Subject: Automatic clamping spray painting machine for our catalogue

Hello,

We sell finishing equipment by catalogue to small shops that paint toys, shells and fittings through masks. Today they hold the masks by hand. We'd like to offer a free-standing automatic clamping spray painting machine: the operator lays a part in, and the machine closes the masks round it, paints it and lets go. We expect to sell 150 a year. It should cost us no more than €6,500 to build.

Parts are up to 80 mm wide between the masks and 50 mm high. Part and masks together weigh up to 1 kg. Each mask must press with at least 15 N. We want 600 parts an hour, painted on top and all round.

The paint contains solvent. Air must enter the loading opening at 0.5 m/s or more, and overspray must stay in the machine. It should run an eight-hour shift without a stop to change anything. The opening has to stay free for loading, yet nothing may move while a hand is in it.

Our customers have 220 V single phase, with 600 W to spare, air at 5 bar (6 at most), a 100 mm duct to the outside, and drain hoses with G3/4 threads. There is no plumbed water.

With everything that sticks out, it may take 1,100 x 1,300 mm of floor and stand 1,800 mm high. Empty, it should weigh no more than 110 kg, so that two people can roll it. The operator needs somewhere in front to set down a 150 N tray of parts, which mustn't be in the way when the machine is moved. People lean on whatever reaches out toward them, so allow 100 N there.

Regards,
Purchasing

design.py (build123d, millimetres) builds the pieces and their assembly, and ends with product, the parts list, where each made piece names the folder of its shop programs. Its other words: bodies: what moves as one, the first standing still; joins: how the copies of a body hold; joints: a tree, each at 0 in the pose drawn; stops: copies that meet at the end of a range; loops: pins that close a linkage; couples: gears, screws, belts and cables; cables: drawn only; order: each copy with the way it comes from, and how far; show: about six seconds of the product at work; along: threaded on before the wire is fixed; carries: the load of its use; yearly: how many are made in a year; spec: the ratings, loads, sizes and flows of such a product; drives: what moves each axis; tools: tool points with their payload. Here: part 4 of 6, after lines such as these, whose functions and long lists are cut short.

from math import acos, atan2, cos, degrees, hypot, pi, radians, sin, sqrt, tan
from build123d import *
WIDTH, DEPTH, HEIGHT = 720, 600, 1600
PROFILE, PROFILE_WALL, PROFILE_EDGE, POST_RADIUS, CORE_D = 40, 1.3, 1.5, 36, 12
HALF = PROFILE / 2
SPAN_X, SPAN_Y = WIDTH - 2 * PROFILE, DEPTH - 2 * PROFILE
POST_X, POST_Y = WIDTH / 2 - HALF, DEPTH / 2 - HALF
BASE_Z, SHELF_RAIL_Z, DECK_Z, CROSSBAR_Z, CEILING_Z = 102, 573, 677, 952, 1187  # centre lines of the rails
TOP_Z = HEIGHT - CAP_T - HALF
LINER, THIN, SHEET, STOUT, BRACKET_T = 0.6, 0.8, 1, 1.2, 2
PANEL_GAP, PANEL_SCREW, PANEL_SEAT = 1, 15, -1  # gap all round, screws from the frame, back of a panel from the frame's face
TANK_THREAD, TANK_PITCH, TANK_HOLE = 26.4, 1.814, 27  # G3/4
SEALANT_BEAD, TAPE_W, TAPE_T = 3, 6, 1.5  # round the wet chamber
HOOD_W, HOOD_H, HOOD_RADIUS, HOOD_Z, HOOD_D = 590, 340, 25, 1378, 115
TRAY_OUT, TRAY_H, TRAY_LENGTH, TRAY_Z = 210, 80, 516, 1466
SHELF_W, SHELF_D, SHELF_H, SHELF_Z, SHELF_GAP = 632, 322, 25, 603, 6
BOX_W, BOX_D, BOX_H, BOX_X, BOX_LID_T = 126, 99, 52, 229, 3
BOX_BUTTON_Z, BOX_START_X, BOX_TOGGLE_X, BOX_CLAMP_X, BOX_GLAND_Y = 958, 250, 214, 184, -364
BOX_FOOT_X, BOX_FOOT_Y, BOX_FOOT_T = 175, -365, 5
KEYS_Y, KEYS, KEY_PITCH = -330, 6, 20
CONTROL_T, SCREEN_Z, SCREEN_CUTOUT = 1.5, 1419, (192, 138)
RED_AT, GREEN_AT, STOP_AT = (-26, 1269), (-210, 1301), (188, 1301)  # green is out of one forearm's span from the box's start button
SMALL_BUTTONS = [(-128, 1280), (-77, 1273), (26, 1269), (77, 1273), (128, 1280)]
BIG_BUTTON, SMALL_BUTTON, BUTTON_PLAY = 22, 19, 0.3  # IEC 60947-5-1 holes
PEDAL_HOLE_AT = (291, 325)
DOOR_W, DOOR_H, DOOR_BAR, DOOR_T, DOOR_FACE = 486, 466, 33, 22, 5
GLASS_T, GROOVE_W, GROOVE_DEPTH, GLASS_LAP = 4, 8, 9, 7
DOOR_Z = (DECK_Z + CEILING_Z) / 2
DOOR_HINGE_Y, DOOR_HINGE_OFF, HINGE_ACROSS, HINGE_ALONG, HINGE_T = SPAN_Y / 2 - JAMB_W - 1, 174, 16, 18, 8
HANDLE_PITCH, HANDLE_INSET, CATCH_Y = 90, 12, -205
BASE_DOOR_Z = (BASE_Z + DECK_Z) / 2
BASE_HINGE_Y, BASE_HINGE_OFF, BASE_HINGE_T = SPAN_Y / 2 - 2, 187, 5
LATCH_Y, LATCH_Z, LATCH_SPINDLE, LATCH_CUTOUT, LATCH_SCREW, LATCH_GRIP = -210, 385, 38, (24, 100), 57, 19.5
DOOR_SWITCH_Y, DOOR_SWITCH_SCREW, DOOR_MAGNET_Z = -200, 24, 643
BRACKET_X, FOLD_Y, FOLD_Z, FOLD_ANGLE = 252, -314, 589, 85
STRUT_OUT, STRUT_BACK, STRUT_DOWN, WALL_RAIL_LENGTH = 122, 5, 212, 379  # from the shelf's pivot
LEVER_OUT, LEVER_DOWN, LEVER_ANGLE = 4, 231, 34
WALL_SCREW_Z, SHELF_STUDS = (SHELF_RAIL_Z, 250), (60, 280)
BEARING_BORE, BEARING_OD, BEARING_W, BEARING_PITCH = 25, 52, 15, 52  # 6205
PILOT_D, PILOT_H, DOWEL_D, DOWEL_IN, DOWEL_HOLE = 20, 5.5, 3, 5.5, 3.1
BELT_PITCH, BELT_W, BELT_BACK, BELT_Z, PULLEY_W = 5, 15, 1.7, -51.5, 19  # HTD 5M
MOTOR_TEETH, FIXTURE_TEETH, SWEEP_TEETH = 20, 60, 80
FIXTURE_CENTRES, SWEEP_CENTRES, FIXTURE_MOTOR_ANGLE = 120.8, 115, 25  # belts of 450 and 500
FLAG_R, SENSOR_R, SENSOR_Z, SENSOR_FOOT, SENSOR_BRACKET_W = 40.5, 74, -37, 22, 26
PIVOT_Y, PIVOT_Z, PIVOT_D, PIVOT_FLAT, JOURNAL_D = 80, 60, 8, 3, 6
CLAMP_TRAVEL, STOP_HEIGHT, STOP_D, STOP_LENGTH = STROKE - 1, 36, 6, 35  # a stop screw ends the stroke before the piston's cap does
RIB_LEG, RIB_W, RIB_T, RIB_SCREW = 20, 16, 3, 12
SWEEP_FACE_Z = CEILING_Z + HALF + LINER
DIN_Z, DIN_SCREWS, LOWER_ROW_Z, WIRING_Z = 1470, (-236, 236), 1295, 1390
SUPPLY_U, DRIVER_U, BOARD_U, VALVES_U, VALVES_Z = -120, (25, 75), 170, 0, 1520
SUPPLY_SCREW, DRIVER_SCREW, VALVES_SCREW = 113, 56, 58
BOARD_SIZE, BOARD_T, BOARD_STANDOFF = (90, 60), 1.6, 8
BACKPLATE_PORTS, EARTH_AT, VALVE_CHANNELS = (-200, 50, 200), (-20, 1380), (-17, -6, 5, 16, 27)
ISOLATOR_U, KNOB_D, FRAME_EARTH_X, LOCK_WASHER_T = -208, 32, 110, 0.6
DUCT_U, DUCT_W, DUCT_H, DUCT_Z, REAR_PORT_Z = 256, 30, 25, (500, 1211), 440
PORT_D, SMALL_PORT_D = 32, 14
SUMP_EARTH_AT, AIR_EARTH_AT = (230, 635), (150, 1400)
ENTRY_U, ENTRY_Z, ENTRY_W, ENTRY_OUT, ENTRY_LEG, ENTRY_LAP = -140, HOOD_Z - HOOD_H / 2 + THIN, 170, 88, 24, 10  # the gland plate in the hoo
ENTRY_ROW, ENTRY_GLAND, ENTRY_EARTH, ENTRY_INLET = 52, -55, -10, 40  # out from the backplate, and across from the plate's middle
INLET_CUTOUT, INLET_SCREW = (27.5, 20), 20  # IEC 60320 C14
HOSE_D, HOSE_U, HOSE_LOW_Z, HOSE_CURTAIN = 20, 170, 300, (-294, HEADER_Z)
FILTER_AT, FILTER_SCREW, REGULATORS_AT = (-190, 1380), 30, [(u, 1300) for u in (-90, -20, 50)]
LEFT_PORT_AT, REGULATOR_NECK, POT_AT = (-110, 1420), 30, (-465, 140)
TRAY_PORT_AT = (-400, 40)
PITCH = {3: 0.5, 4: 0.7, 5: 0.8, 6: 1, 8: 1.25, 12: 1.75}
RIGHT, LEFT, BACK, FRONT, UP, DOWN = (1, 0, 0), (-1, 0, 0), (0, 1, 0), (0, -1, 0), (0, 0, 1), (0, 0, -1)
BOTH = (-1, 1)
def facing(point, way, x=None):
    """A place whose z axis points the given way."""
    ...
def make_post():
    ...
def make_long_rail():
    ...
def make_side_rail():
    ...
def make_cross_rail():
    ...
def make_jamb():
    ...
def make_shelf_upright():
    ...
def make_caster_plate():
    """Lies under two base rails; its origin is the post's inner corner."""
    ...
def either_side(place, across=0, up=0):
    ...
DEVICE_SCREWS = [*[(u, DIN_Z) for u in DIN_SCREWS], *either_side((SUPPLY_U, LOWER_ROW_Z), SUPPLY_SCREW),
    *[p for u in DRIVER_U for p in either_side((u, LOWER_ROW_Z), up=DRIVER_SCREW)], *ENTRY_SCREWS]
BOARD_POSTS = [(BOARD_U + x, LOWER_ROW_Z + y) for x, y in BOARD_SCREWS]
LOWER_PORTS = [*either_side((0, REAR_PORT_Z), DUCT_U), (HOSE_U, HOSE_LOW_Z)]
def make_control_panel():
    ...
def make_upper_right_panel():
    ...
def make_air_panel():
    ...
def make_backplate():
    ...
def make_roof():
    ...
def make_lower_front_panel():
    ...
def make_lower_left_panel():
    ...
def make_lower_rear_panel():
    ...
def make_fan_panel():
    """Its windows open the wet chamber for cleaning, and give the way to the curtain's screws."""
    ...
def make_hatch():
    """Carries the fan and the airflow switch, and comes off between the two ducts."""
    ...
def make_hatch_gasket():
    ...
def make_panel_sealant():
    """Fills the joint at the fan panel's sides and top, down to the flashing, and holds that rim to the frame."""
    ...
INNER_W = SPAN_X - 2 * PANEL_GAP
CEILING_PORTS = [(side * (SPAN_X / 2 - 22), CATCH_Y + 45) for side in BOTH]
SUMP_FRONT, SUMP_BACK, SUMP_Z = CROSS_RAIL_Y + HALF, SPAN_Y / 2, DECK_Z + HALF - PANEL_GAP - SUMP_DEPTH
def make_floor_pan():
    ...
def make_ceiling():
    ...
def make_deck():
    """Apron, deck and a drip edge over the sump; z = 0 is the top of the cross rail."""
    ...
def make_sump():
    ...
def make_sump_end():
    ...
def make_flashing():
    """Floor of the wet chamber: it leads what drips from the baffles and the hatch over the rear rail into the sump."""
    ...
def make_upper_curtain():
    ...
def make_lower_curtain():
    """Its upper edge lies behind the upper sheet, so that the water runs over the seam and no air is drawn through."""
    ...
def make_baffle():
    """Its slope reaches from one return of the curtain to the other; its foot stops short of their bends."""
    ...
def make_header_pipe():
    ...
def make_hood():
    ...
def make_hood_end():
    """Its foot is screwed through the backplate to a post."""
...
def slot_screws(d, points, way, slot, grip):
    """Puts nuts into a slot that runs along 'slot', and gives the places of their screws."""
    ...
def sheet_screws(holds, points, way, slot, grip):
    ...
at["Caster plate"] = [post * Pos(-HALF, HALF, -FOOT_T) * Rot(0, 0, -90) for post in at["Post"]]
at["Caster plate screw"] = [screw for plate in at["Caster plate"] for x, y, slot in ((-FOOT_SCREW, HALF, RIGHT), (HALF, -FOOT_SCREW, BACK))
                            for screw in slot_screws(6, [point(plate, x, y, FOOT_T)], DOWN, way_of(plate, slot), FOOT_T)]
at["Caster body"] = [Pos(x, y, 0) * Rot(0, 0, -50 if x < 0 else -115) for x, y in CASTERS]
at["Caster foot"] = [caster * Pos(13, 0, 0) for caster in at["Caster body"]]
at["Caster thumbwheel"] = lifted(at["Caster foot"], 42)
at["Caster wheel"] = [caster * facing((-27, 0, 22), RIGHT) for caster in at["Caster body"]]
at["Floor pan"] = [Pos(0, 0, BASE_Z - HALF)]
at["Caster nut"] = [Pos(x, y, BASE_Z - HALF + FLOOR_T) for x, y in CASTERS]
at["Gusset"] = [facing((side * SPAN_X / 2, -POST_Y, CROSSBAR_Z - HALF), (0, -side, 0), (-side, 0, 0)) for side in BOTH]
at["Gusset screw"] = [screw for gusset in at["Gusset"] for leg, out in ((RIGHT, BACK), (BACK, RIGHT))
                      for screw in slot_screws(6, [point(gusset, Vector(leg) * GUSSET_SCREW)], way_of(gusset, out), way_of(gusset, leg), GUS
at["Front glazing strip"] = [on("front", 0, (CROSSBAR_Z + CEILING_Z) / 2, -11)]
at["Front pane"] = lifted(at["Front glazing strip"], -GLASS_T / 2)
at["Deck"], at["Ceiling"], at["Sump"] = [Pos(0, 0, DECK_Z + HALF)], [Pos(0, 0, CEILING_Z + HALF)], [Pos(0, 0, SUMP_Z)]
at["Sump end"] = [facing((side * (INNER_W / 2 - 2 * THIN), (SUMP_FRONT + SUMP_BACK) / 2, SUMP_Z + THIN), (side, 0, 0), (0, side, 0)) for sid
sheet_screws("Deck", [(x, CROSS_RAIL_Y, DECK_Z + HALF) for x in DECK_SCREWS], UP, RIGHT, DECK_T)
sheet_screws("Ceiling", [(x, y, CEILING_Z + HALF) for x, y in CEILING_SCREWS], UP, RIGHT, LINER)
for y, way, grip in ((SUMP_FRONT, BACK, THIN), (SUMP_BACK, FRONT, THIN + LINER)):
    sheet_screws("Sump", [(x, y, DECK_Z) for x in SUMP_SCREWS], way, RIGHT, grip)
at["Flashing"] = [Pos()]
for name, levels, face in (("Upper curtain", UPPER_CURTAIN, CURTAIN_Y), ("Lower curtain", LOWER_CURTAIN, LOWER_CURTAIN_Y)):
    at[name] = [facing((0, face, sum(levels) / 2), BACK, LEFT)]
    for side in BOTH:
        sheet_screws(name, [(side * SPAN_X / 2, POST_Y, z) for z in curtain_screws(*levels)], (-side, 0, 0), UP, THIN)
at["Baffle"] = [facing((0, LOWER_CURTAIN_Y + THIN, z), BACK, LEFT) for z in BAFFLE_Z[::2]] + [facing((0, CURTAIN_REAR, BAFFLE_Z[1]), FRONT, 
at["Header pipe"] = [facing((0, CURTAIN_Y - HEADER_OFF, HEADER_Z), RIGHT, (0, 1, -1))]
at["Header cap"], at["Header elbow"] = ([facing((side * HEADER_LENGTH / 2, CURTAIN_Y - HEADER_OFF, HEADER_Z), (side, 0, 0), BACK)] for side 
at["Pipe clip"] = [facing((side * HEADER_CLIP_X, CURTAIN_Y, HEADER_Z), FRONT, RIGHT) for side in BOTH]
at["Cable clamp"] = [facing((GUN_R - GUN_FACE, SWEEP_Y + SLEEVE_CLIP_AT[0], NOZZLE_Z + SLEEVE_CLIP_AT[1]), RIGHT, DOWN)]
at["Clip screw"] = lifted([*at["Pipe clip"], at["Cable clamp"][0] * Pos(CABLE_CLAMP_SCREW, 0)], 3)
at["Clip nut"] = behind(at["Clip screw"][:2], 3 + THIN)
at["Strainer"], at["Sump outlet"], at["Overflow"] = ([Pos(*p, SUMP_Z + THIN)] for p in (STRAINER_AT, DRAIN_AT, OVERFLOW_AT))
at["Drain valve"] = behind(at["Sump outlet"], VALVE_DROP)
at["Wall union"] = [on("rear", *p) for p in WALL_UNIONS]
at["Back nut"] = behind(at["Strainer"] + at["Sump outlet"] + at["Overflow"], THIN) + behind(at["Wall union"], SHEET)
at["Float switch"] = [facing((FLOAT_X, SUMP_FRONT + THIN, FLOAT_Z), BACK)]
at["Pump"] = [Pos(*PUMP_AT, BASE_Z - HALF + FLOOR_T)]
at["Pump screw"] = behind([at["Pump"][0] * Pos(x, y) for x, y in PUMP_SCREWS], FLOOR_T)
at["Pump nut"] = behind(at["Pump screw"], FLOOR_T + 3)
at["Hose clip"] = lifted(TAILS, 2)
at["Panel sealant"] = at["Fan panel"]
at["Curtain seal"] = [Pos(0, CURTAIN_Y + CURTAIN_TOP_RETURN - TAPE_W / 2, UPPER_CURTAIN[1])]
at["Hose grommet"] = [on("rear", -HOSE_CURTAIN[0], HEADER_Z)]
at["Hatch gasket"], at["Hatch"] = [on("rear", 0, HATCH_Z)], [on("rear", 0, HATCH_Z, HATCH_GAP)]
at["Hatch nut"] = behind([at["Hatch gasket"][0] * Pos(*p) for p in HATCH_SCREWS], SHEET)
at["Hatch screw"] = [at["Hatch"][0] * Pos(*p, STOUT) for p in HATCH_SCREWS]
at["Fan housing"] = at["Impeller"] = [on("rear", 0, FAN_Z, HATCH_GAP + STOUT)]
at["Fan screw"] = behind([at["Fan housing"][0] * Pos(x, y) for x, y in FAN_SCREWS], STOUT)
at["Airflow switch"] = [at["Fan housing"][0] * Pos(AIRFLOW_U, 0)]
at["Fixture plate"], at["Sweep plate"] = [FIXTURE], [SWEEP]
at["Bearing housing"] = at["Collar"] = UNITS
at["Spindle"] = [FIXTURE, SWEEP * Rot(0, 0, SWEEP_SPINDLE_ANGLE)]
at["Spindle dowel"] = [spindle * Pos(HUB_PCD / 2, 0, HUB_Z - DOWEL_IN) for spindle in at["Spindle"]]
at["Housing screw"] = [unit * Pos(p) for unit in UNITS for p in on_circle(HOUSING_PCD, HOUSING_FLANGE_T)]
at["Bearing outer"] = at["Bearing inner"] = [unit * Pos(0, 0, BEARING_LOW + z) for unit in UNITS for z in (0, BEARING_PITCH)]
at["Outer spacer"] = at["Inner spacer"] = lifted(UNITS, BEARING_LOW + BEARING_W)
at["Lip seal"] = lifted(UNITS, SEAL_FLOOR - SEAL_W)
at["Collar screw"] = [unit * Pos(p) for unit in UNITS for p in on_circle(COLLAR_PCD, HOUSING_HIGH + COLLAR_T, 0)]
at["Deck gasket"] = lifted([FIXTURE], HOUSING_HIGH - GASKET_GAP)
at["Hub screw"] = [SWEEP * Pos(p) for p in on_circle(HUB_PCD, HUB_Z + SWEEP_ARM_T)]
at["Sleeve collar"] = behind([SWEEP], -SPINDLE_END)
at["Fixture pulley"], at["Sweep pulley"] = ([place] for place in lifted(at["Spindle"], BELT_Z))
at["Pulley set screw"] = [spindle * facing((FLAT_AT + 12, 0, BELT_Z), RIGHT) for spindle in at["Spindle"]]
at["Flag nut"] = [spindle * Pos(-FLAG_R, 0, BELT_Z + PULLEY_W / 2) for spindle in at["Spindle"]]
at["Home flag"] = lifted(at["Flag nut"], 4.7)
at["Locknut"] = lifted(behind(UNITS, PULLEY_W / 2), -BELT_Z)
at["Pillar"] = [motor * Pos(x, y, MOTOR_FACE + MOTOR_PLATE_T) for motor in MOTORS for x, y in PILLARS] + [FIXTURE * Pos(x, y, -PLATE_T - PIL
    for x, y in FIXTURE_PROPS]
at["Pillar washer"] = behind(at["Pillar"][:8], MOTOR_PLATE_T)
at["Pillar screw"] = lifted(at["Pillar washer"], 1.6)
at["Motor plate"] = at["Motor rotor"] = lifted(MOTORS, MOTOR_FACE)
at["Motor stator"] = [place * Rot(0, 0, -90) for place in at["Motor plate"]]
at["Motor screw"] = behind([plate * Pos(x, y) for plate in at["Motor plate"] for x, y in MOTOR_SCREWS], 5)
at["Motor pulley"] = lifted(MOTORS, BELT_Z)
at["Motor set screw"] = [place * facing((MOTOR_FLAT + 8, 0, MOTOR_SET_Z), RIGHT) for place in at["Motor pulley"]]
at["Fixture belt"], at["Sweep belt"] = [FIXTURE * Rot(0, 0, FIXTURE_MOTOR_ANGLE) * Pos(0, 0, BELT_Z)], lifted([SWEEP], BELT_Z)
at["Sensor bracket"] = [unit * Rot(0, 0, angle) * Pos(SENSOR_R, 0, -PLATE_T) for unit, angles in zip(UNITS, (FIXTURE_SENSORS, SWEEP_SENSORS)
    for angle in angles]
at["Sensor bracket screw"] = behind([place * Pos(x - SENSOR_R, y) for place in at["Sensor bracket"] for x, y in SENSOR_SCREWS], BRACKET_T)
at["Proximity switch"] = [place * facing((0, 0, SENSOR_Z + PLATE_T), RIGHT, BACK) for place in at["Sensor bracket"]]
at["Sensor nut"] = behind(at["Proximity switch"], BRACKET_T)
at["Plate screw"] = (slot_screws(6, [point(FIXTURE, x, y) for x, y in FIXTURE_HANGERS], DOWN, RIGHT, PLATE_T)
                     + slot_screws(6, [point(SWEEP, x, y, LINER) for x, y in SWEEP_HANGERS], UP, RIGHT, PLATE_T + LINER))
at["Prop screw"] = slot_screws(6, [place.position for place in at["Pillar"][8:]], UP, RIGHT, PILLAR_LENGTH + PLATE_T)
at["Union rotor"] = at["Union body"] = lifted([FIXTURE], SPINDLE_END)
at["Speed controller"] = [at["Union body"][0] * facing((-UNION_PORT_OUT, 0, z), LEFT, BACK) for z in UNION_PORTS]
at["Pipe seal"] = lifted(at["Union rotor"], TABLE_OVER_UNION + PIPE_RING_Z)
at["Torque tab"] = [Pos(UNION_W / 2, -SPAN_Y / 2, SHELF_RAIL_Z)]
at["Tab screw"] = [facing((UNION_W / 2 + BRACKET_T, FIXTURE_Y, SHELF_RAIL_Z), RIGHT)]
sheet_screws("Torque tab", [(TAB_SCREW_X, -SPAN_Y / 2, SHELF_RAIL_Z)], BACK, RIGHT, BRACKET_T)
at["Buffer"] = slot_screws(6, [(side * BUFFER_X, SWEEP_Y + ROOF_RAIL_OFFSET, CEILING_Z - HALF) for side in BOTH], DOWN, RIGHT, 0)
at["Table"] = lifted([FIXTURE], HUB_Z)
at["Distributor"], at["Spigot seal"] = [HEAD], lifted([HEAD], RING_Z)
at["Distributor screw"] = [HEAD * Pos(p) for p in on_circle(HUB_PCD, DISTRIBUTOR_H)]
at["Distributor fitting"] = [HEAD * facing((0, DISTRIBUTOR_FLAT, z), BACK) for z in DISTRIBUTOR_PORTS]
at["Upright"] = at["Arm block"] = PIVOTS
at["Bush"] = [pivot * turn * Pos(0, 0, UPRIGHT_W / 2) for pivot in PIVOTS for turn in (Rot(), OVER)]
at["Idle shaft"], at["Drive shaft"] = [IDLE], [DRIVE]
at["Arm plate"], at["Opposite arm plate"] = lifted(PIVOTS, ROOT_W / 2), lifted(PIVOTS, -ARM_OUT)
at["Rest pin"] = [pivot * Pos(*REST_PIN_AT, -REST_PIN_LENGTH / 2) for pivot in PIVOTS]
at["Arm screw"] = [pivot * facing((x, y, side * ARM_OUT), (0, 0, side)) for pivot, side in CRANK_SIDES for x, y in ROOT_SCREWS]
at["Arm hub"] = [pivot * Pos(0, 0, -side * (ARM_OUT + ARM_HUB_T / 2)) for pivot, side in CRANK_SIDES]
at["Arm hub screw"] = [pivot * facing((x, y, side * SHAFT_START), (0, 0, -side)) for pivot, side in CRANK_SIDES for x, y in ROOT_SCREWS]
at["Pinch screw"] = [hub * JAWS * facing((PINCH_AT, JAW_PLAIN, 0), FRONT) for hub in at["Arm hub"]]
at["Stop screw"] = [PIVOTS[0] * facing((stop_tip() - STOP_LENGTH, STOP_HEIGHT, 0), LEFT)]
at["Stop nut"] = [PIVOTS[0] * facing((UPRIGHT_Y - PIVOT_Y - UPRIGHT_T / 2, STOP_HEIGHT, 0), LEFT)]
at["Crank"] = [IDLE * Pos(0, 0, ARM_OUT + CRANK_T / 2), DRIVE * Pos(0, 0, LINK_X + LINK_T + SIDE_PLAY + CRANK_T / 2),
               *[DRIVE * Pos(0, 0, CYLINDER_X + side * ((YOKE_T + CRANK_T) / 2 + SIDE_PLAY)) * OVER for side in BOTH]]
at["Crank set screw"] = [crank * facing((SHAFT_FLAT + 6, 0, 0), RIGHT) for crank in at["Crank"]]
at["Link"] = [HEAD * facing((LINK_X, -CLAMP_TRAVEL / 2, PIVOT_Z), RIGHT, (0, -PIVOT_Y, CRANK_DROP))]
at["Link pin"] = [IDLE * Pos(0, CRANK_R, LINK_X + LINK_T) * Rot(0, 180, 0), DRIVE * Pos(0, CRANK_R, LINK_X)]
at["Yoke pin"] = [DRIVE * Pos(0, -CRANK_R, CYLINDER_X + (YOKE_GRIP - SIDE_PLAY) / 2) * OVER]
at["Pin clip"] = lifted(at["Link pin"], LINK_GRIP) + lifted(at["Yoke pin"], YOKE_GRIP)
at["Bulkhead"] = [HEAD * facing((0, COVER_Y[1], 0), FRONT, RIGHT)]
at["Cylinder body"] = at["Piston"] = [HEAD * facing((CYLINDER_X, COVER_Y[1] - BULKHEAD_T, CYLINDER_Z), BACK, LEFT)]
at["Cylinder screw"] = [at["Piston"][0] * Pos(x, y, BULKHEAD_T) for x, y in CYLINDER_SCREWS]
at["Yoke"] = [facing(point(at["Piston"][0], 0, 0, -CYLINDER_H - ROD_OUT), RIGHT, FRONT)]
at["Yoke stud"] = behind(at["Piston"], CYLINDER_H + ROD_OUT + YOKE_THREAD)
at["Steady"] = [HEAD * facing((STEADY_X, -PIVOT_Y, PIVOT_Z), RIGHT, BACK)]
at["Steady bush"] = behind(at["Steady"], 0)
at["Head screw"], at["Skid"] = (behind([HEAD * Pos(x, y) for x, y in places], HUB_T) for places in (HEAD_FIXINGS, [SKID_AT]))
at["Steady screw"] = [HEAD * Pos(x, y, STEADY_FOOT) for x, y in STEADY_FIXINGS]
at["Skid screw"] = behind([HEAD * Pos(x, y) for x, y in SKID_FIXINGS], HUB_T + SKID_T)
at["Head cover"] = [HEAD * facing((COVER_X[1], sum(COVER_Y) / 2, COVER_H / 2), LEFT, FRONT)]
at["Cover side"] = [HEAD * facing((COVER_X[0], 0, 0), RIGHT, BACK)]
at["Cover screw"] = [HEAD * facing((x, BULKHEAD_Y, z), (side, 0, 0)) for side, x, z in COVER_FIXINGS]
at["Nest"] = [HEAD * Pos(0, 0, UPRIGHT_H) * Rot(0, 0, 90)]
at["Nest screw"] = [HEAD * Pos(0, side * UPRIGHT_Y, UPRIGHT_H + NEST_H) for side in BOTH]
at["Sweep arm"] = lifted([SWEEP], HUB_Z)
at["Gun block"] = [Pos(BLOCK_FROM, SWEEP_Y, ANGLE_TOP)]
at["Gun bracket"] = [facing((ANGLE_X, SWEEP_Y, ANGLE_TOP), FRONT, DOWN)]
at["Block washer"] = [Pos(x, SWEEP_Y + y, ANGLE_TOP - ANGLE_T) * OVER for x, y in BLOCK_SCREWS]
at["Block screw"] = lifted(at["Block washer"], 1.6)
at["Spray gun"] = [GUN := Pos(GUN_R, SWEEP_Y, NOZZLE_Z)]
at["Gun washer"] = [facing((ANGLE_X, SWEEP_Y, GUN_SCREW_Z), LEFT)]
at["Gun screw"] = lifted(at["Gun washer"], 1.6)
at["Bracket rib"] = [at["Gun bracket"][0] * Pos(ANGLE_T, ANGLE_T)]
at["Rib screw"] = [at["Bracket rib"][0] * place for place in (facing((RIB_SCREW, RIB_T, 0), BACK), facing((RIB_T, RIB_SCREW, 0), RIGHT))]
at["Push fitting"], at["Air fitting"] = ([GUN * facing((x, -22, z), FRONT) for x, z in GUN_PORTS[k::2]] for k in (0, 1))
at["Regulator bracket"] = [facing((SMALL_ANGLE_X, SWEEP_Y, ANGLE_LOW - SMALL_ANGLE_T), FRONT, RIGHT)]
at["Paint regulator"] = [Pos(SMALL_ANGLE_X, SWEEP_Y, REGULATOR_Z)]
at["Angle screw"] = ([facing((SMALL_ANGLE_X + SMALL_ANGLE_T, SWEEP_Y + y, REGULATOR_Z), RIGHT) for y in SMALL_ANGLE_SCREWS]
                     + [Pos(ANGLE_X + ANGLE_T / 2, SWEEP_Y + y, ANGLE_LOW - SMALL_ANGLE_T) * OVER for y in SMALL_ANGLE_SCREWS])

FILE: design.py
# Doors: the right one is the first of each pair
DOOR_Y = DOOR_HINGE_Y - 1 - DOOR_W / 2
DOORS = [on("right", DOOR_Y, DOOR_Z, PANEL_SEAT), on("left", -DOOR_Y, DOOR_Z, PANEL_SEAT) * Rot(0, 0, 180)]
at["Door rail"] = [door * Rot(0, 0, angle) * Pos(0, -DOOR_H / 2) for door in DOORS for angle in (0, 180)]
at["Hinge stile"], at["Handle stile"] = ([door * Rot(0, 0, angle) * Pos(0, -DOOR_W / 2) for door in DOORS] for angle in (90, -90))
at["Corner key"] = [door * Pos(x * (DOOR_W / 2 - PROFILE_WALL), y * (DOOR_H / 2 - PROFILE_WALL), -DOOR_FACE) * Rot(0, 0, 90 * k)
                    for door in DOORS for k, (x, y) in enumerate(((-1, -1), (1, -1), (1, 1), (-1, 1)))]
at["Door glazing strip"], at["Door pane"] = lifted(DOORS, -DOOR_T / 2), lifted(DOORS, -(DOOR_T + GLASS_T) / 2)
at["Handle"] = [door * Pos(HANDLE_INSET - DOOR_W / 2, 0) for door in DOORS]
at["Handle screw"] = [handle * Pos(0, side * HANDLE_PITCH / 2, 5) for handle in at["Handle"] for side in BOTH]
at["Jamb leaf"] = at["Door leaf"] = [door * Pos(DOOR_HINGE_Y - DOOR_Y, side * DOOR_HINGE_OFF) for door in DOORS for side in BOTH]
at["Door leaf screw"] = [hinge * Pos(-HINGE_ACROSS, side * HINGE_ALONG, HINGE_T - 3) for hinge in at["Door leaf"] for side in BOTH]
at["Jamb leaf screw"] = [screw for hinge in at["Jamb leaf"] for screw in slot_screws(5, [point(hinge, HINGE_ACROSS, side * HINGE_ALONG) for side in BOTH],
    way_of(hinge), UP, HINGE_T - 3)]
at["Door catch"] = [facing((side * SPAN_X / 2, CATCH_Y, CEILING_Z), (-side, 0, 0), (0, -side, 0)) for side in (1, -1)]
at["Strike plate"] = [catch * Pos(0, -HALF - 12, DOOR_T - PROFILE - PANEL_SEAT) for catch in at["Door catch"]]
for catch in at["Door catch"]:
    sheet_screws("Door catch", [catch.position], way_of(catch), BACK, 3)
at["Base door"] = [on("right", 0, BASE_DOOR_Z) * Rot(0, 180, 0)]
at["Post leaf"] = at["Base door leaf"] = [on("right", BASE_HINGE_Y, BASE_DOOR_Z + side * BASE_HINGE_OFF) for side in BOTH]
at["Base leaf screw"] = [hinge * Pos(-HINGE_ACROSS - 4, side * HINGE_ALONG, BASE_HINGE_T - 3) for hinge in at["Post leaf"] for side in BOTH]
at["Base leaf nut"] = behind(at["Base leaf screw"], BASE_HINGE_T - 3 + SHEET)
sheet_screws("Post leaf", [(POST_X, SPAN_Y / 2, BASE_DOOR_Z + z) for z in BASE_HINGE_SCREWS], FRONT, UP, 3)
at["Door switch"] = [facing((POST_X, DOOR_SWITCH_Y, DECK_Z - HALF), DOWN, BACK)]
sheet_screws("Door switch", [point(at["Door switch"][0], side * DOOR_SWITCH_SCREW, 0) for side in BOTH], DOWN, BACK, 3)
at["Door magnet"] = behind([on("right", DOOR_SWITCH_Y, DOOR_MAGNET_Z)], SHEET)
at["Latch body"] = [LATCH := on("right", LATCH_Y, LATCH_Z)]
at["Latch handle"], at["Latch button"] = [LATCH * Pos(0, LATCH_SPINDLE)], [LATCH * Pos(0, -LATCH_SPINDLE, 6)]
at["Latch cam"], at["Cam screw"] = lifted(at["Latch handle"], -LATCH_GRIP), behind(at["Latch handle"], LATCH_GRIP)
at["Latch screw"] = behind([LATCH * Pos(0, side * LATCH_SCREW) for side in BOTH], SHEET)

# Shelf
at["Wall rail"] = at["Shelf arm"] = [Pos(side * BRACKET_X, FOLD_Y, FOLD_Z) for side in BOTH]
at["Strut"] = [place * Pos(0, -STRUT_OUT) * Rot(-degrees(atan2(STRUT_DOWN, STRUT_OUT + STRUT_BACK)), 0, 0) for place in at["Wall rail"]]
at["Release lever"] = [place * Pos(0, -LEVER_OUT, -LEVER_DOWN) for place in at["Wall rail"]]
sheet_screws("Wall rail", [(side * BRACKET_X, -DEPTH / 2, WALL_SCREW_Z[0]) for side in BOTH], FRONT, RIGHT, 1.2)
sheet_screws("Wall rail", [(side * BRACKET_X, -DEPTH / 2 - PANEL_SEAT, WALL_SCREW_Z[1]) for side in BOTH], FRONT, UP, 1.2 + SHEET)
at["Shelf"] = [Pos(0, SHELF_Y, SHELF_Z) * Rot(0, 180, 0)]
at["Shelf stud"] = [Pos(x, y, SHELF_Z) * OVER for x, y in STUDS]
at["Shelf nut"] = lifted(at["Shelf stud"], SHEET + 1.2)

# Controls
BOX_START, BOX_TOGGLE, BOX_CLAMP = (on("front", x, BOX_BUTTON_Z, BOX_D) for x in (BOX_START_X, BOX_TOGGLE_X, BOX_CLAMP_X))
CONTROL_FACE = PANEL_SEAT + CONTROL_T
at["Screen"] = [on("front", 0, SCREEN_Z, CONTROL_FACE)]
at["Display"] = lifted(at["Screen"], 5)
at["Screen clip"] = [at["Screen"][0] * Rot(0, 0, angle) * Pos(side * SCREEN_CLIP_X, SCREEN_CUTOUT[1] / 2 - 0.5) for angle in (0, 180) for side in BOTH]
at["Button body"] = [on("front", *RED_AT, CONTROL_FACE), on("front", *GREEN_AT, CONTROL_FACE), BOX_START]
at["Red cap"], at["Green cap"] = lifted(at["Button body"][:1], BEZEL_H), lifted(at["Button body"][1:], BEZEL_H)
at["Stop button"], at["Mushroom"] = [on("front", *STOP_AT, CONTROL_FACE)], [on("front", *STOP_AT, CONTROL_FACE + BEZEL_H)]
at["Button nut"] = behind(at["Stop button"] + at["Button body"][:2], CONTROL_T) + behind([BOX_START], SHEET)
at["Metal button"] = [on("front", *p, CONTROL_FACE) for p in SMALL_BUTTONS] + [BOX_CLAMP]
at["Metal button nut"] = behind(at["Metal button"][:-1], CONTROL_T) + behind([BOX_CLAMP], SHEET)
at["Toggle"] = at["Toggle nut"] = [BOX_TOGGLE]
at["Button box"], at["Box lid"] = [Pos(BOX_X, BOX_Y, BOX_TOP) * Rot(0, 180, 0)], [Pos(BOX_X, BOX_Y, CROSSBAR_Z - HALF - BOX_LID_T)]
at["Box foot"], at["Key strip"] = lifted(at["Box lid"], -BOX_FOOT_T), [Pos(BOX_X, KEYS_Y, BOX_TOP)]
sheet_screws("Button box", [(x, -DEPTH / 2, CROSSBAR_Z) for x in BOX_SCREWS], FRONT, RIGHT, SHEET)
at["Box foot screw"] = slot_screws(5, [(x, -POST_Y, CROSSBAR_Z - HALF) for x in BOX_SCREWS], DOWN, RIGHT, BOX_LID_T + BOX_FOOT_T)

# Electrics and pneumatics
FACE = PANEL_SEAT + STOUT
DIN_ROW = {"Isolator": [ISOLATOR_U], "Breaker": [-170], "Contactor": [-132], "Relay": [-104, -86], "Safety relay": [-64], "Two-hand relay": [-40],
    "Control supply": [0], "Terminals": [61], "PLC": [162]}
for name, places in DIN_ROW.items():
    at[name] = [on("rear", u, DIN_Z, FACE) for u in places]
at["DIN rail"], at["Motor supply"] = [on("rear", 0, DIN_Z, FACE)], [on("rear", SUPPLY_U, LOWER_ROW_Z, FACE)]
at["Driver"] = [on("rear", u, LOWER_ROW_Z, FACE) for u in DRIVER_U]

at["Device screw"] = [on("rear", u, z, FACE + grip) for (u, z), grip in zip(DEVICE_SCREWS, (1, 1, 1.5, 1.5, 3, 3, 3, 3, STOUT, STOUT))]
at["Device nut"] = [on("rear", u, z, PANEL_SEAT) * OVER for u, z in DEVICE_SCREWS]
at["Board standoff"] = [on("rear", u, z, PANEL_SEAT) for u, z in BOARD_POSTS]
at["Valve board"] = [on("rear", BOARD_U, LOWER_ROW_Z, PANEL_SEAT + BOARD_STANDOFF)]
at["Board screw"] = lifted(at["Board standoff"], BOARD_STANDOFF + BOARD_T)
at["Valve island"] = [on("rear", VALVES_U, VALVES_Z, PANEL_SEAT) * Rot(0, 180, 0)]
at["Valve screw"] = [on("rear", u, z, FACE) for u, z in either_side((VALVES_U, VALVES_Z), VALVES_SCREW)]
at["Valve nut"] = behind(at["Valve screw"], STOUT + 18)
at["Gland plate"] = [ENTRY := on("rear", ENTRY_U, ENTRY_Z, FACE)]
at["Gland"] = [facing((BOX_X + BOX_W / 2, BOX_GLAND_Y, BOX_BUTTON_Z), RIGHT), ENTRY * facing((ENTRY_GLAND, 0, ENTRY_ROW), FRONT)]
at["Gland nut"] = behind(at["Gland"][:1], SHEET) + behind(at["Float switch"], THIN) + behind(at["Gland"][1:] + at["Airflow switch"], STOUT)
EARTH_POINTS = [(on("rear", *EARTH_AT, FACE), STOUT), (ENTRY * facing((ENTRY_EARTH, STOUT, ENTRY_ROW), BACK), STOUT),
                (facing((SUMP_EARTH_AT[0], SUMP_FRONT, SUMP_EARTH_AT[1]), FRONT), THIN), (on("left", *AIR_EARTH_AT, PANEL_SEAT) * OVER, STOUT)]
at["Earth washer"] = [place for place, _ in EARTH_POINTS] + [facing((FRAME_EARTH_X, SPAN_Y / 2, TOP_Z), FRONT)]
at["Earth nut"], at["Earth stud"] = lifted(at["Earth washer"][:-1], LOCK_WASHER_T), [place * Pos(0, 0, -t) * OVER for place, t in EARTH_POINTS]
sheet_screws("Earth washer", [at["Earth washer"][-1].position], FRONT, RIGHT, LOCK_WASHER_T)
at["Hood"] = [on("rear", 0, HOOD_Z, FACE)]
at["Hood end"] = [at["Hood"][0] * Rot(0, 0, angle) * Pos(HOOD_W / 2, 0) for angle in (0, 180)]
at["Duct"] = [on("rear", side * DUCT_U, DUCT_Z[0]) for side in BOTH]
at["Inlet"] = [ENTRY * facing((ENTRY_INLET, 0, ENTRY_ROW), FRONT, RIGHT)]
at["Inlet screw"] = [at["Inlet"][0] * Pos(side * INLET_SCREW, 0, 3) for side in BOTH]
at["Inlet nut"] = behind(at["Inlet screw"], 3 + STOUT)
at["Paint tray"], at["Paint pot"] = [Pos(TRAY_X, 0, TRAY_Z)], [Pos(*POT_AT, TRAY_Z + SHEET)]
at["Tray end"] = [facing((TRAY_X, side * (TRAY_LENGTH / 2 - SHEET), TRAY_Z + SHEET), (0, side, 0), (-side, 0, 0)) for side in BOTH]
at["Filter regulator"] = [on("left", *FILTER_AT, FACE)]
at["Filter screw"] = [on("left", u, z, FACE + 2) for u, z in either_side(FILTER_AT, FILTER_SCREW)]
at["Filter nut"] = behind(at["Filter screw"], STOUT + 2)
at["Air regulator"] = at["Regulator nut"] = [on("left", u, z, FACE) for u, z in REGULATORS_AT]
at["Grommet"] = [*[on("rear", u, WIRING_Z, FACE) for u in BACKPLATE_PORTS], on("left", *LEFT_PORT_AT, FACE), Pos(*TRAY_PORT_AT, TRAY_Z + SHEET),
                 *[on("rear", u, z) for u, z in LOWER_PORTS]]
at["Small grommet"] = [Pos(x, y, SWEEP_FACE_Z) for x, y in CEILING_PORTS]
at["Blind grommet"] = [on("front", *PEDAL_HOLE_AT)]
at["Slot nut M5"], at["Slot nut M6"], at["Sheet screw"] = MOUNTS[5], MOUNTS[6], [place for _, place in SHEET_SCREWS]


def copies(name, piece):
    return [place * piece for place in at[name]]


if __name__ == "__main__":
    assembly = Compound(children=[
        *copies("Post", make_post()),  # Post
        *copies("Long rail", make_long_rail()),  # Long rail
        *copies("Side rail", make_side_rail()),  # Side rail
        *copies("Cross rail", make_cross_rail()),  # Cross rail
        *copies("Jamb", make_jamb()),  # Jamb
        *copies("Shelf upright", make_shelf_upright()),  # Shelf upright
        *copies("Door rail", make_door_rail()),  # Door rail
        *copies("Hinge stile", make_hinge_stile()),  # Hinge stile
        *copies("Handle stile", make_handle_stile()),  # Handle stile
        *copies("Caster plate", make_caster_plate()),  # Caster plate
        *copies("Control panel", make_control_panel()),  # Control panel
        *copies("Upper right panel", make_upper_right_panel()),  # Upper right panel
        *copies("Air panel", make_air_panel()),  # Air panel
        *copies("Roof", make_roof()),  # Roof
        *copies("Lower front panel", make_lower_front_panel()),  # Lower front panel
        *copies("Lower left panel", make_lower_left_panel()),  # Lower left panel
        *copies("Lower rear panel", make_lower_rear_panel()),  # Lower rear panel
        *copies("Fan panel", make_fan_panel()),  # Fan panel
        *copies("Floor pan", make_floor_pan()),  # Floor pan
        *copies("Ceiling", make_ceiling()),  # Ceiling
        *copies("Deck", make_deck()),  # Deck
        *copies("Sump", make_sump()),  # Sump
        *copies("Sump end", make_sump_end()),  # Sump end
        *copies("Upper curtain", make_upper_curtain()),  # Upper curtain
        *copies("Lower curtain", make_lower_curtain()),  # Lower curtain
        *copies("Baffle", make_baffle()),  # Baffle
        *copies("Hood", make_hood()),  # Hood
        *copies("Hood end", make_hood_end()),  # Hood end
        *copies("Paint tray", make_paint_tray()),  # Paint tray
        *copies("Tray end", make_tray_end()),  # Tray end
        *copies("Shelf", make_shelf()),  # Shelf
        *copies("Button box", make_button_box()),  # Button box
        *copies("Base door", make_base_door()),  # Base door
        *copies("Sensor bracket", make_sensor_bracket()),  # Sensor bracket
        *copies("Torque tab", make_torque_tab()),  # Torque tab
        *copies("Head cover", make_head_cover()),  # Head cover
        *copies("Cover side", make_cover_side()),  # Cover side
        *copies("Arm plate", make_arm_plate()),  # Arm plate
        *copies("Opposite arm plate", make_opposite_arm_plate()),  # Opposite arm plate
        *copies("Link", make_link()),  # Link
        *copies("Backplate", make_backplate()),  # Backplate
        *copies("Header pipe", make_header_pipe()),  # Header pipe
        *copies("Box lid", make_box_lid()),  # Box lid
        *copies("Bearing housing", make_bearing_housing()),  # Bearing housing
        *copies("Outer spacer", make_outer_spacer()),  # Outer spacer
        *copies("Pillar", make_pillar()),  # Pillar
        *copies("Fixture plate", make_fixture_plate()),  # Fixture plate
        *copies("Sweep plate", make_sweep_plate()),  # Sweep plate
        *copies("Motor plate", make_motor_plate()),  # Motor plate
        *copies("Table", make_table()),  # Table
        *copies("Upright", make_upright()),  # Upright
        *copies("Bulkhead", make_bulkhead()),  # Bulkhead
        *copies("Steady", make_steady()),  # Steady
        *copies("Arm block", make_arm_block()),  # Arm block
        *copies("Sweep arm", make_sweep_arm()),  # Sweep arm
        *copies("Gun bracket", make_gun_bracket()),  # Gun bracket
        *copies("Regulator bracket", make_regulator_bracket()),  # Regulator bracket
        *copies("Collar", make_collar()),  # Collar
        *copies("Gun block", make_gun_block()),  # Gun block
        *copies("Spindle", make_spindle()),  # Spindle
        *copies("Inner spacer", make_inner_spacer()),  # Inner spacer
        *copies("Idle shaft", make_idle_shaft()),  # Idle shaft
        *copies("Drive shaft", make_drive_shaft()),  # Drive shaft
        *copies("Yoke", make_yoke()),  # Yoke
        *copies("Yoke pin", make_yoke_pin()),  # Yoke pin
        *copies("Link pin", make_link_pin()),  # Link pin
        *copies("Crank", make_crank()),  # Crank
        *copies("Skid", make_skid()),  # Skid
        *copies("Nest", make_nest()),  # Nest
        *copies("Deck gasket", make_deck_gasket()),  # Deck gasket
        *copies("Valve board", make_valve_board()),  # Valve board
        *copies("Flashing", make_flashing()),  # Flashing
        *copies("Hatch", make_hatch()),  # Hatch
        *copies("Hatch gasket", make_hatch_gasket()),  # Hatch gasket
        *copies("Gland plate", make_gland_plate()),  # Gland plate
        *copies("Box foot", make_box_foot()),  # Box foot
        *copies("Arm hub", make_arm_hub()),  # Arm hub
        *copies("Distributor", make_distributor()),  # Distributor
        *copies("Connector", make_connector()),  # Connector
        *copies("Connector screw", make_button_screw(8, 25)),  # Connector screw
        *copies("Panel block", make_panel_block()),  # Panel block
        *copies("Post cap", make_post_cap()),  # Post cap
        *copies("Slot nut M5", make_slot_nut(5)),  # Slot nut M5
        *copies("Slot nut M6", make_slot_nut(6)),  # Slot nut M6
        *copies("Gusset", make_gusset(GUSSET_LEG, GUSSET_W, GUSSET_T, GUSSET_SCREW, 6)),  # Gusset
        *copies("Bracket rib", make_gusset(RIB_LEG, RIB_W, RIB_T, RIB_SCREW, 4)),  # Bracket rib
        *copies("Caster body", make_caster_body()),  # Caster body
        *copies("Caster foot", make_caster_foot()),  # Caster foot
        *copies("Caster thumbwheel", sleeve(10, 38, 12)),  # Caster thumbwheel
        *copies("Caster wheel", make_caster_wheel()),  # Caster wheel
        *copies("Front pane", make_pad(*FRONT_PANE, GLASS_T)),  # Front pane
        *copies("Door pane", make_pad(*PANE, GLASS_T)),  # Door pane
        *copies("Front glazing strip", make_glazing_strip(*FRONT_PANE, 5)),  # Front glazing strip
        *copies("Door glazing strip", make_glazing_strip(*PANE, GLASS_LAP)),  # Door glazing strip
        *copies("Corner key", make_corner_key()),  # Corner key
        *copies("Handle", make_handle()),  # Handle
        *copies("Jamb leaf", make_hinge_leaf(1)),  # Jamb leaf
        *copies("Door leaf", make_hinge_leaf(-1)),  # Door leaf
        *copies("Post leaf", make_base_hinge_post()),  # Post leaf
        *copies("Base door leaf", make_hinge_leaf(-1, HINGE_ACROSS + 4, 32, BASE_HINGE_T)),  # Base door leaf
        *copies("Door catch", make_door_catch()),  # Door catch
        *copies("Strike plate", make_pad(40, 16, SHEET)),  # Strike plate
        *copies("Door switch", make_door_switch()),  # Door switch
        *copies("Door magnet", make_pad(32, 16, 10)),  # Door magnet
        *copies("Latch body", make_latch_body()),  # Latch body
        *copies("Latch handle", make_latch_handle()),  # Latch handle
        *copies("Latch button", make_disc(19, 1.5)),  # Latch button
        *copies("Latch cam", make_latch_cam()),  # Latch cam
        *copies("Wall rail", make_wall_rail()),  # Wall rail
        *copies("Shelf arm", make_shelf_arm()),  # Shelf arm
        *copies("Strut", make_strut()),  # Strut
        *copies("Release lever", make_release_lever()),  # Release lever
        *copies("Bearing outer", sleeve(33.6, BEARING_OD, BEARING_W)),  # Bearing outer
        *copies("Bearing inner", sleeve(BEARING_BORE, 33.6, BEARING_W)),  # Bearing inner
        *copies("Lip seal", make_lip_seal()),  # Lip seal
        *copies("Spigot seal", make_o_ring(13, 1.5)),  # Spigot seal
        *copies("Pipe seal", make_o_ring(6, 1)),  # Pipe seal
        *copies("Locknut", make_locknut()),  # Locknut
        *copies("Motor stator", make_motor_stator()),  # Motor stator
        *copies("Motor rotor", make_motor_rotor()),  # Motor rotor
        *copies("Motor pulley", make_motor_pulley()),  # Motor pulley
        *copies("Fixture pulley", make_spindle_pulley(FIXTURE_TEETH)),  # Fixture pulley
        *copies("Sweep pulley", make_spindle_pulley(SWEEP_TEETH)),  # Sweep pulley
        *copies("Fixture belt", make_belt(FIXTURE_TEETH, FIXTURE_CENTRES)),  # Fixture belt
        *copies("Sweep belt", make_belt(SWEEP_TEETH, SWEEP_CENTRES)),  # Sweep belt
        *copies("Proximity switch", make_proximity_switch()),  # Proximity switch
        *copies("Union rotor", make_union_rotor()),  # Union rotor
        *copies("Union body", make_union_body()),  # Union body
        *copies("Speed controller", make_speed_controller()),  # Speed controller

        *copies("Buffer", make_buffer()),  # Buffer
        *copies("Cylinder body", make_cylinder_body()),  # Cylinder body
        *copies("Piston", make_piston()),  # Piston
        *copies("Bush", make_bush(PIVOT_D)),  # Bush
        *copies("Steady bush", make_bush(JOURNAL_D)),  # Steady bush
        *copies("Spray gun", make_spray_gun()),  # Spray gun
        *copies("Air fitting", make_push_fitting(6)),  # Air fitting
        *copies("Push fitting", make_push_fitting(4)),  # Push fitting
        *copies("Distributor fitting", make_push_fitting(4)),  # Distributor fitting
        *copies("Paint regulator", make_paint_regulator()),  # Paint regulator
        *copies("Paint pot", make_paint_pot()),  # Paint pot
        *copies("Filter regulator", make_filter_regulator()),  # Filter regulator
        *copies("Air regulator", make_air_regulator()),  # Air regulator
        *copies("Regulator nut", make_nut(REGULATOR_NECK, 36, 5)),  # Regulator nut
        *copies("Valve island", make_valve_island()),  # Valve island
        *copies("Pump", make_pump()),  # Pump
        *copies("Strainer", make_strainer()),  # Strainer
        *copies("Drain valve", make_drain_valve()),  # Drain valve
        *copies("Sump outlet", make_sump_outlet()),  # Sump outlet
        *copies("Overflow", make_overflow()),  # Overflow
        *copies("Wall union", make_wall_union()),  # Wall union
        *copies("Back nut", make_nut(TANK_THREAD, 34, 6)),  # Back nut
        *copies("Float switch", make_float_switch()),  # Float switch
        *copies("Pipe clip", make_pipe_clip()),  # Pipe clip
        *copies("Header cap", make_pipe_end(elbow=False)),  # Header cap
        *copies("Header elbow", make_pipe_end(elbow=True)),  # Header elbow
        *copies("Fan housing", make_fan_housing()),  # Fan housing
        *copies("Impeller", make_impeller()),  # Impeller
        *copies("Airflow switch", make_airflow_switch()),  # Airflow switch
        *copies("Screen", make_screen()),  # Screen
        *copies("Display", make_pad(*DISPLAY, 1.5)),  # Display
        *copies("Screen clip", make_screen_clip()),  # Screen clip
        *copies("Button body", make_button_body()),  # Button body
        *copies("Red cap", make_disc(23, 3)),  # Red cap
        *copies("Green cap", make_disc(23, 3)),  # Green cap
        *copies("Stop button", make_button_body()),  # Stop button
        *copies("Mushroom", make_mushroom()),  # Mushroom
        *copies("Button nut", make_nut(BIG_BUTTON, 25, 4)),  # Button nut
        *copies("Metal button", make_metal_button()),  # Metal button
        *copies("Metal button nut", make_nut(SMALL_BUTTON, 22, 3)),  # Metal button nut
        *copies("Toggle", make_toggle()),  # Toggle
        *copies("Toggle nut", make_nut(12, 15, 2.5)),  # Toggle nut
        *copies("Key strip", make_key_strip()),  # Key strip
        *copies("Gland", make_gland()),  # Gland
        *copies("Gland nut", make_nut(16, 21, 5)),  # Gland nut
        *copies("DIN rail", make_din_rail()),  # DIN rail
        *copies("Isolator", make_din_device(36, 66, knob=True)),  # Isolator
        *copies("Breaker", make_din_device(36, 66, lever=True)),  # Breaker
        *copies("Contactor", make_din_device(36, 64)),  # Contactor
        *copies("Relay", make_din_device(16, 64)),  # Relay
        *copies("Safety relay", make_din_device(23, 96)),  # Safety relay
        *copies("Two-hand relay", make_din_device(23, 96)),  # Two-hand relay
        *copies("Control supply", make_din_device(52, 58)),  # Control supply
        *copies("Terminals", make_din_device(66, 48)),  # Terminals
        *copies("PLC", make_din_device(130, 76)),  # PLC
        *copies("Motor supply", make_motor_supply()),  # Motor supply
        *copies("Driver", make_driver()),  # Driver
        *copies("Inlet", make_inlet()),  # Inlet
        *copies("Duct", make_duct()),  # Duct
        *copies("Grommet", make_grommet(PORT_D, PORT_D - 4)),  # Grommet
        *copies("Hose grommet", make_grommet(PORT_D, HOSE_D)),  # Hose grommet
        *copies("Panel sealant", make_panel_sealant()),  # Panel sealant
        *copies("Curtain seal", make_pad(INNER_W - 2, TAPE_W, TAPE_T)),  # Curtain seal
        *copies("Small grommet", make_grommet(SMALL_PORT_D, SMALL_PORT_D - 6)),  # Small grommet
        *copies("Blind grommet", make_grommet(SMALL_PORT_D, 0)),  # Blind grommet
        *copies("Panel screw", make_button_screw(5, 10)),  # Panel screw
        *copies("Sheet screw", make_button_screw(5, 10)),  # Sheet screw
        *copies("Filter screw", make_button_screw(5, 10)),  # Filter screw
        *copies("Fan screw", make_button_screw(5, 10)),  # Fan screw
        *copies("Hatch screw", make_button_screw(5, 10)),  # Hatch screw
        *copies("Box foot screw", make_button_screw(5, 16)),  # Box foot screw
        *copies("Rib screw", make_button_screw(4, 10)),  # Rib screw
        *copies("Pump screw", make_button_screw(5, 10)),  # Pump screw
        *copies("Handle screw", make_button_screw(5, 10)),  # Handle screw
        *copies("Door leaf screw", make_button_screw(5, 10)),  # Door leaf screw
        *copies("Base leaf screw", make_button_screw(5, 10)),  # Base leaf screw
        *copies("Jamb leaf screw", make_button_screw(5, 12)),  # Jamb leaf screw
        *copies("Earth stud", make_button_screw(5, 12)),  # Earth stud
        *copies("Tab screw", make_button_screw(5, 8)),  # Tab screw
        *copies("Arm screw", make_sunk_screw(4, 16)),  # Arm screw
        *copies("Cam screw", make_button_screw(4, 6)),  # Cam screw
        *copies("Latch screw", make_button_screw(4, 5)),  # Latch screw
        *copies("Cover screw", make_button_screw(3, 8)),  # Cover screw
        *copies("Board screw", make_button_screw(3, 8)),  # Board screw
        *copies("Caster plate screw", make_cap_screw(6, 16)),  # Caster plate screw
        *copies("Plate screw", make_cap_screw(6, 16)),  # Plate screw
        *copies("Gusset screw", make_cap_screw(6, 12)),  # Gusset screw
        *copies("Prop screw", make_cap_screw(6, 75)),  # Prop screw
        *copies("Pillar screw", make_cap_screw(6, 70)),  # Pillar screw
        *copies("Block screw", make_cap_screw(6, 40)),  # Block screw
        *copies("Earth washer", sleeve(5.3, 10, LOCK_WASHER_T)),  # Earth washer
        *copies("Housing screw", make_cap_screw(5, 16)),  # Housing screw
        *copies("Home flag", make_cap_screw(5, 16)),  # Home flag
        *copies("Gun screw", make_hex_screw(8, 20, 13, 5.3)),  # Gun screw
        *copies("Motor screw", make_cap_screw(4, 12)),  # Motor screw
        *copies("Sensor bracket screw", make_cap_screw(4, 8)),  # Sensor bracket screw
        *copies("Angle screw", make_cap_screw(4, 16)),  # Angle screw
        *copies("Collar screw", make_sunk_screw(4, 12)),  # Collar screw
        *copies("Head screw", make_sunk_screw(5, 16)),  # Head screw
        *copies("Steady screw", make_cap_screw(4, 16)),  # Steady screw
        *copies("Nest screw", make_sunk_screw(4, 20)),  # Nest screw
        *copies("Skid screw", make_sunk_screw(4, 10)),  # Skid screw
        *copies("Crank set screw", make_set_screw(4, 6)),  # Crank set screw
        *copies("Hub screw", make_cap_screw(4, 20)),  # Hub screw
        *copies("Distributor screw", make_cap_screw(4, 45)),  # Distributor screw
        *copies("Arm hub screw", make_cap_screw(4, 30)),  # Arm hub screw
        *copies("Pinch screw", make_cap_screw(5, 25)),  # Pinch screw
        *copies("Stop screw", make_set_screw(STOP_D, STOP_LENGTH)),  # Stop screw
        *copies("Stop nut", make_nut(STOP_D, 10, 3)),  # Stop nut
        *copies("Spindle dowel", make_dowel(DOWEL_D, 10)),  # Spindle dowel
        *copies("Cylinder screw", make_sunk_screw(6, 20)),  # Cylinder screw
        *copies("Pulley set screw", make_set_screw(6, 12)),  # Pulley set screw
        *copies("Motor set screw", make_set_screw(4, 8)),  # Motor set screw
        *copies("Valve screw", make_button_screw(5, 25)),  # Valve screw
        *copies("Device screw", make_button_screw(4, 10)),  # Device screw
        *copies("Clip screw", make_button_screw(4, 10)),  # Clip screw
        *copies("Device nut", make_nut(4, 7, 3.2)),  # Device nut
        *copies("Clip nut", make_nut(4, 7, 3.2)),  # Clip nut
        *copies("Inlet screw", make_button_screw(3, 8)),  # Inlet screw
        *copies("Inlet nut", make_nut(3, 5.5, 2.4)),  # Inlet nut
        *copies("Yoke stud", make_stud(6, 20)),  # Yoke stud
        *copies("Rest pin", make_rest_pin()),  # Rest pin
        *copies("Cable clamp", make_cable_clamp()),  # Cable clamp
        *copies("Sleeve collar", make_sleeve_collar()),  # Sleeve collar
        *copies("Hose clip", make_hose_clip()),  # Hose clip
        *copies("Earth nut", make_nut(5, 8, 4.7)),  # Earth nut
        *copies("Flag nut", make_nut(5, 8, 4.7)),  # Flag nut
        *copies("Filter nut", make_nut(5, 8, 4.7)),  # Filter nut
        *copies("Hatch nut", make_clinch_nut()),  # Hatch nut
        *copies("Pump nut", make_nut(5, 8, 4.7)),  # Pump nut
        *copies("Valve nut", make_nut(5, 8, 4.7)),  # Valve nut
        *copies("Base leaf nut", make_nut(5, 8, 4.7)),  # Base leaf nut
        *copies("Shelf nut", make_nut(4, 7, 3.2)),  # Shelf nut
        *copies("Caster nut", make_nut(12, 18, 10.8)),  # Caster nut
        *copies("Sensor nut", make_nut(8, 13, 4)),  # Sensor nut
        *copies("Pillar washer", sleeve(6.4, 12, 1.6)),  # Pillar washer
        *copies("Block washer", sleeve(6.4, 12, 1.6)),  # Block washer
        *copies("Gun washer", sleeve(8.4, 16, 1.6)),  # Gun washer
        *copies("Pin clip", make_e_clip(4, 9)),  # Pin clip
        *copies("Shelf stud", make_disc(4, 8)),  # Shelf stud
        *copies("Board standoff", sleeve(3, 4.2, BOARD_STANDOFF)),  # Board standoff
    ])


# Words for the product's lists

STAINLESS, ALUMINIUM, EXTRUDED, ALUMINIUM_SHEET = "stainless steel 304", "aluminium 6061-T6", "aluminium 6063-T6", "aluminium 5052-H32"
BRUSHED, PALE, ZINC, BLACK, RUBBER = "stainless steel", "#dcdee0 paint", "zinc steel", "black plastic", "black rubber"
CASTER = "levelling caster 76 high, 100 kg, with M12 stem"
DOOR_HINGE, BASE_HINGE = "nylon profile hinge 60 x 60", "cabinet edge hinge 60 with 120 degree stop"
FLUSH_LATCH = "flush quarter-turn latch 128 x 34 with detent"
FOLDING_BRACKET = "stainless folding shelf bracket 300 with sprung release lever"
MOTOR = "closed-loop stepper gearmotor NEMA 23, 2 N m, 48 V 4 A, 3 to 1, with spring-applied brake 24 V 6 W and 1000-line encoder"
UNION, CYLINDER = "two-passage air rotary union M16 x 1.5 with centre pipe 8", "compact air cylinder SDA 32 x 25, double acting, stainless rod"
FAN = "centrifugal extraction fan 180 for solvent vapour, non-sparking impeller, Ex e motor outside the air, 220 V 120 W, 300 m3/h at 300 Pa"
TOUCHSCREEN, PUSH_BUTTON, STOP = "7 inch touchscreen 24 V 7 W", "push button 22 mm, 24 V", "emergency stop button 22 mm, two NC contacts, 24 V"


def made(folder, material, finish):
    return {"folder": folder, "material": material, "finish": finish}


def bought(name, finish, grams, *threads, **more):
    return {"bought": name, "finish": finish, "grams": grams, **({"threads": list(threads)} if threads else {}), **more}


def standard(name, material=STAINLESS, finish=BRUSHED):
    return {"bought": name, "finish": finish, "material": material}


def thread(is_male, d, start, end, pitch=None):
    return {"male": is_male, "d": d, "pitch": pitch or PITCH[d], "from": list(start), "to": list(end)}


def male(d, end, start=0, pitch=None):
    return thread(True, d, (0, 0, start), (0, 0, end), pitch)


def female(d, end, x=0, y=0, start=0, pitch=None):
    return thread(False, d, (x, y, start), (x, y, end), pitch)


PULLEY_THREADS = [thread(False, 6, (BEARING_BORE / 2, 0, 0), (44, 0, 0)), female(5, PULLEY_W / 2 - 12, -FLAG_R, start=PULLEY_W / 2)]
TANK_MALE = male(TANK_THREAD, -16, pitch=TANK_PITCH)
GUN_THREADS = [thread(False, 8, GUN_BOLT, Vector(GUN_BOLT) + (12, 0, 0)), thread(False, 4, GUN_CLIP, Vector(GUN_CLIP) - (9, 0, 0)),
    *[thread(False, 6, (x, -22, z), (x, -16, z)) for x, z in GUN_PORTS]]


def every(*names):
    return [f"{name}-{k + 1}" for name in names for k in range(len(at[name]))]


def share(k, *names, of=2):
    """The copies that belong to the k-th of several like units."""
    return [copy for name in names for size in [len(at[name]) // of] for copy in every(name)[(k - 1) * size:k * size]]


def pairs(first, second, how):
    return [[a, b, how] for a, b in zip(first, second)]


# Order of assembly

def put(names, way, travel):
    return {"put": [names] if isinstance(names, str) else names, "from": list(way), "travel": travel}


def led(names, *moves):
    return {"put": [names] if isinstance(names, str) else names, "path": [list(move) for move in moves]}


def singly(names, travel=25, local=UP):
    return [put(copy, way_of(place_of(copy), local), travel) for copy in (every(names) if isinstance(names, str) else names)]


def zone_of(place):
    _, y, z = place.position
    return "crossbar" if hypot(y + POST_Y, z - CROSSBAR_Z) < HALF + 1 else "top rail" if z > TOP_Z - HALF else "frame"


def slot_nuts(zone):
    """Each is dropped into its slot and given a quarter turn."""
    nuts = {nut: place_of(nut) for nut in every("Slot nut M5", "Slot nut M6")}
    return [{**put(nut, way_of(place), 12), "turn": {"at": point(place), "axis": way_of(place), "angle": 90}}
        for nut, place in nuts.items() if zone_of(place) == zone]


def fit(names, travel=25, local=UP):
    """Steps for copies that each come along an axis of their own."""
    ways = {}
    for copy in every(names) if isinstance(names, str) else names:
        ways.setdefault(tuple(way_of(place_of(copy), local)), []).append(copy)
    return [put(alike, way, travel) for way, alike in ways.items()]


def bench(name, first, *steps):
    return {"group": name, "steps": [{"put": [first] if isinstance(first, str) else first}, *steps]}


def fixings(piece):
    return [f"Sheet screw-{k}" for k, (holds, _) in enumerate(SHEET_SCREWS, 1) if holds == piece] + [f"Panel screw-{k}"
        for k, (holds, *_) in enumerate(BLOCKS, 1) if holds == piece]


def screws_of(piece):
    return singly(fixings(piece), 14)

def dressed(*rails):
    """Slides the panel blocks into these rails, and screws their connectors on, just free to turn."""
    steps = []
    for rail in rails:
        along = Vector(way_of(place_of(rail)))
        blocks = sorted(((along.dot(place.position), k) for k, (_, host, place, _) in enumerate(BLOCKS, 1) if host == rail), key=lambda pair: abs(pair[0]))
        steps += [put(f"Panel block-{k}", along * (1 if aside > 0 else -1), MEMBERS[rail][0] / 2 - abs(aside) + 55) for aside, k in blocks]
        for name in ("Connector", "Connector screw"):
            steps += fit([f"{name}-{k}" for k, (member, *_) in enumerate(CONNECTORS, 1) if member == rail])
    return steps


def slid(rail, way=UP, travel=None):
    return [bench(rail.lower(), rail, *dressed(rail)), put("@" + rail.lower(), way, travel or HEIGHT + PROFILE - place_of(rail).position.Z)]
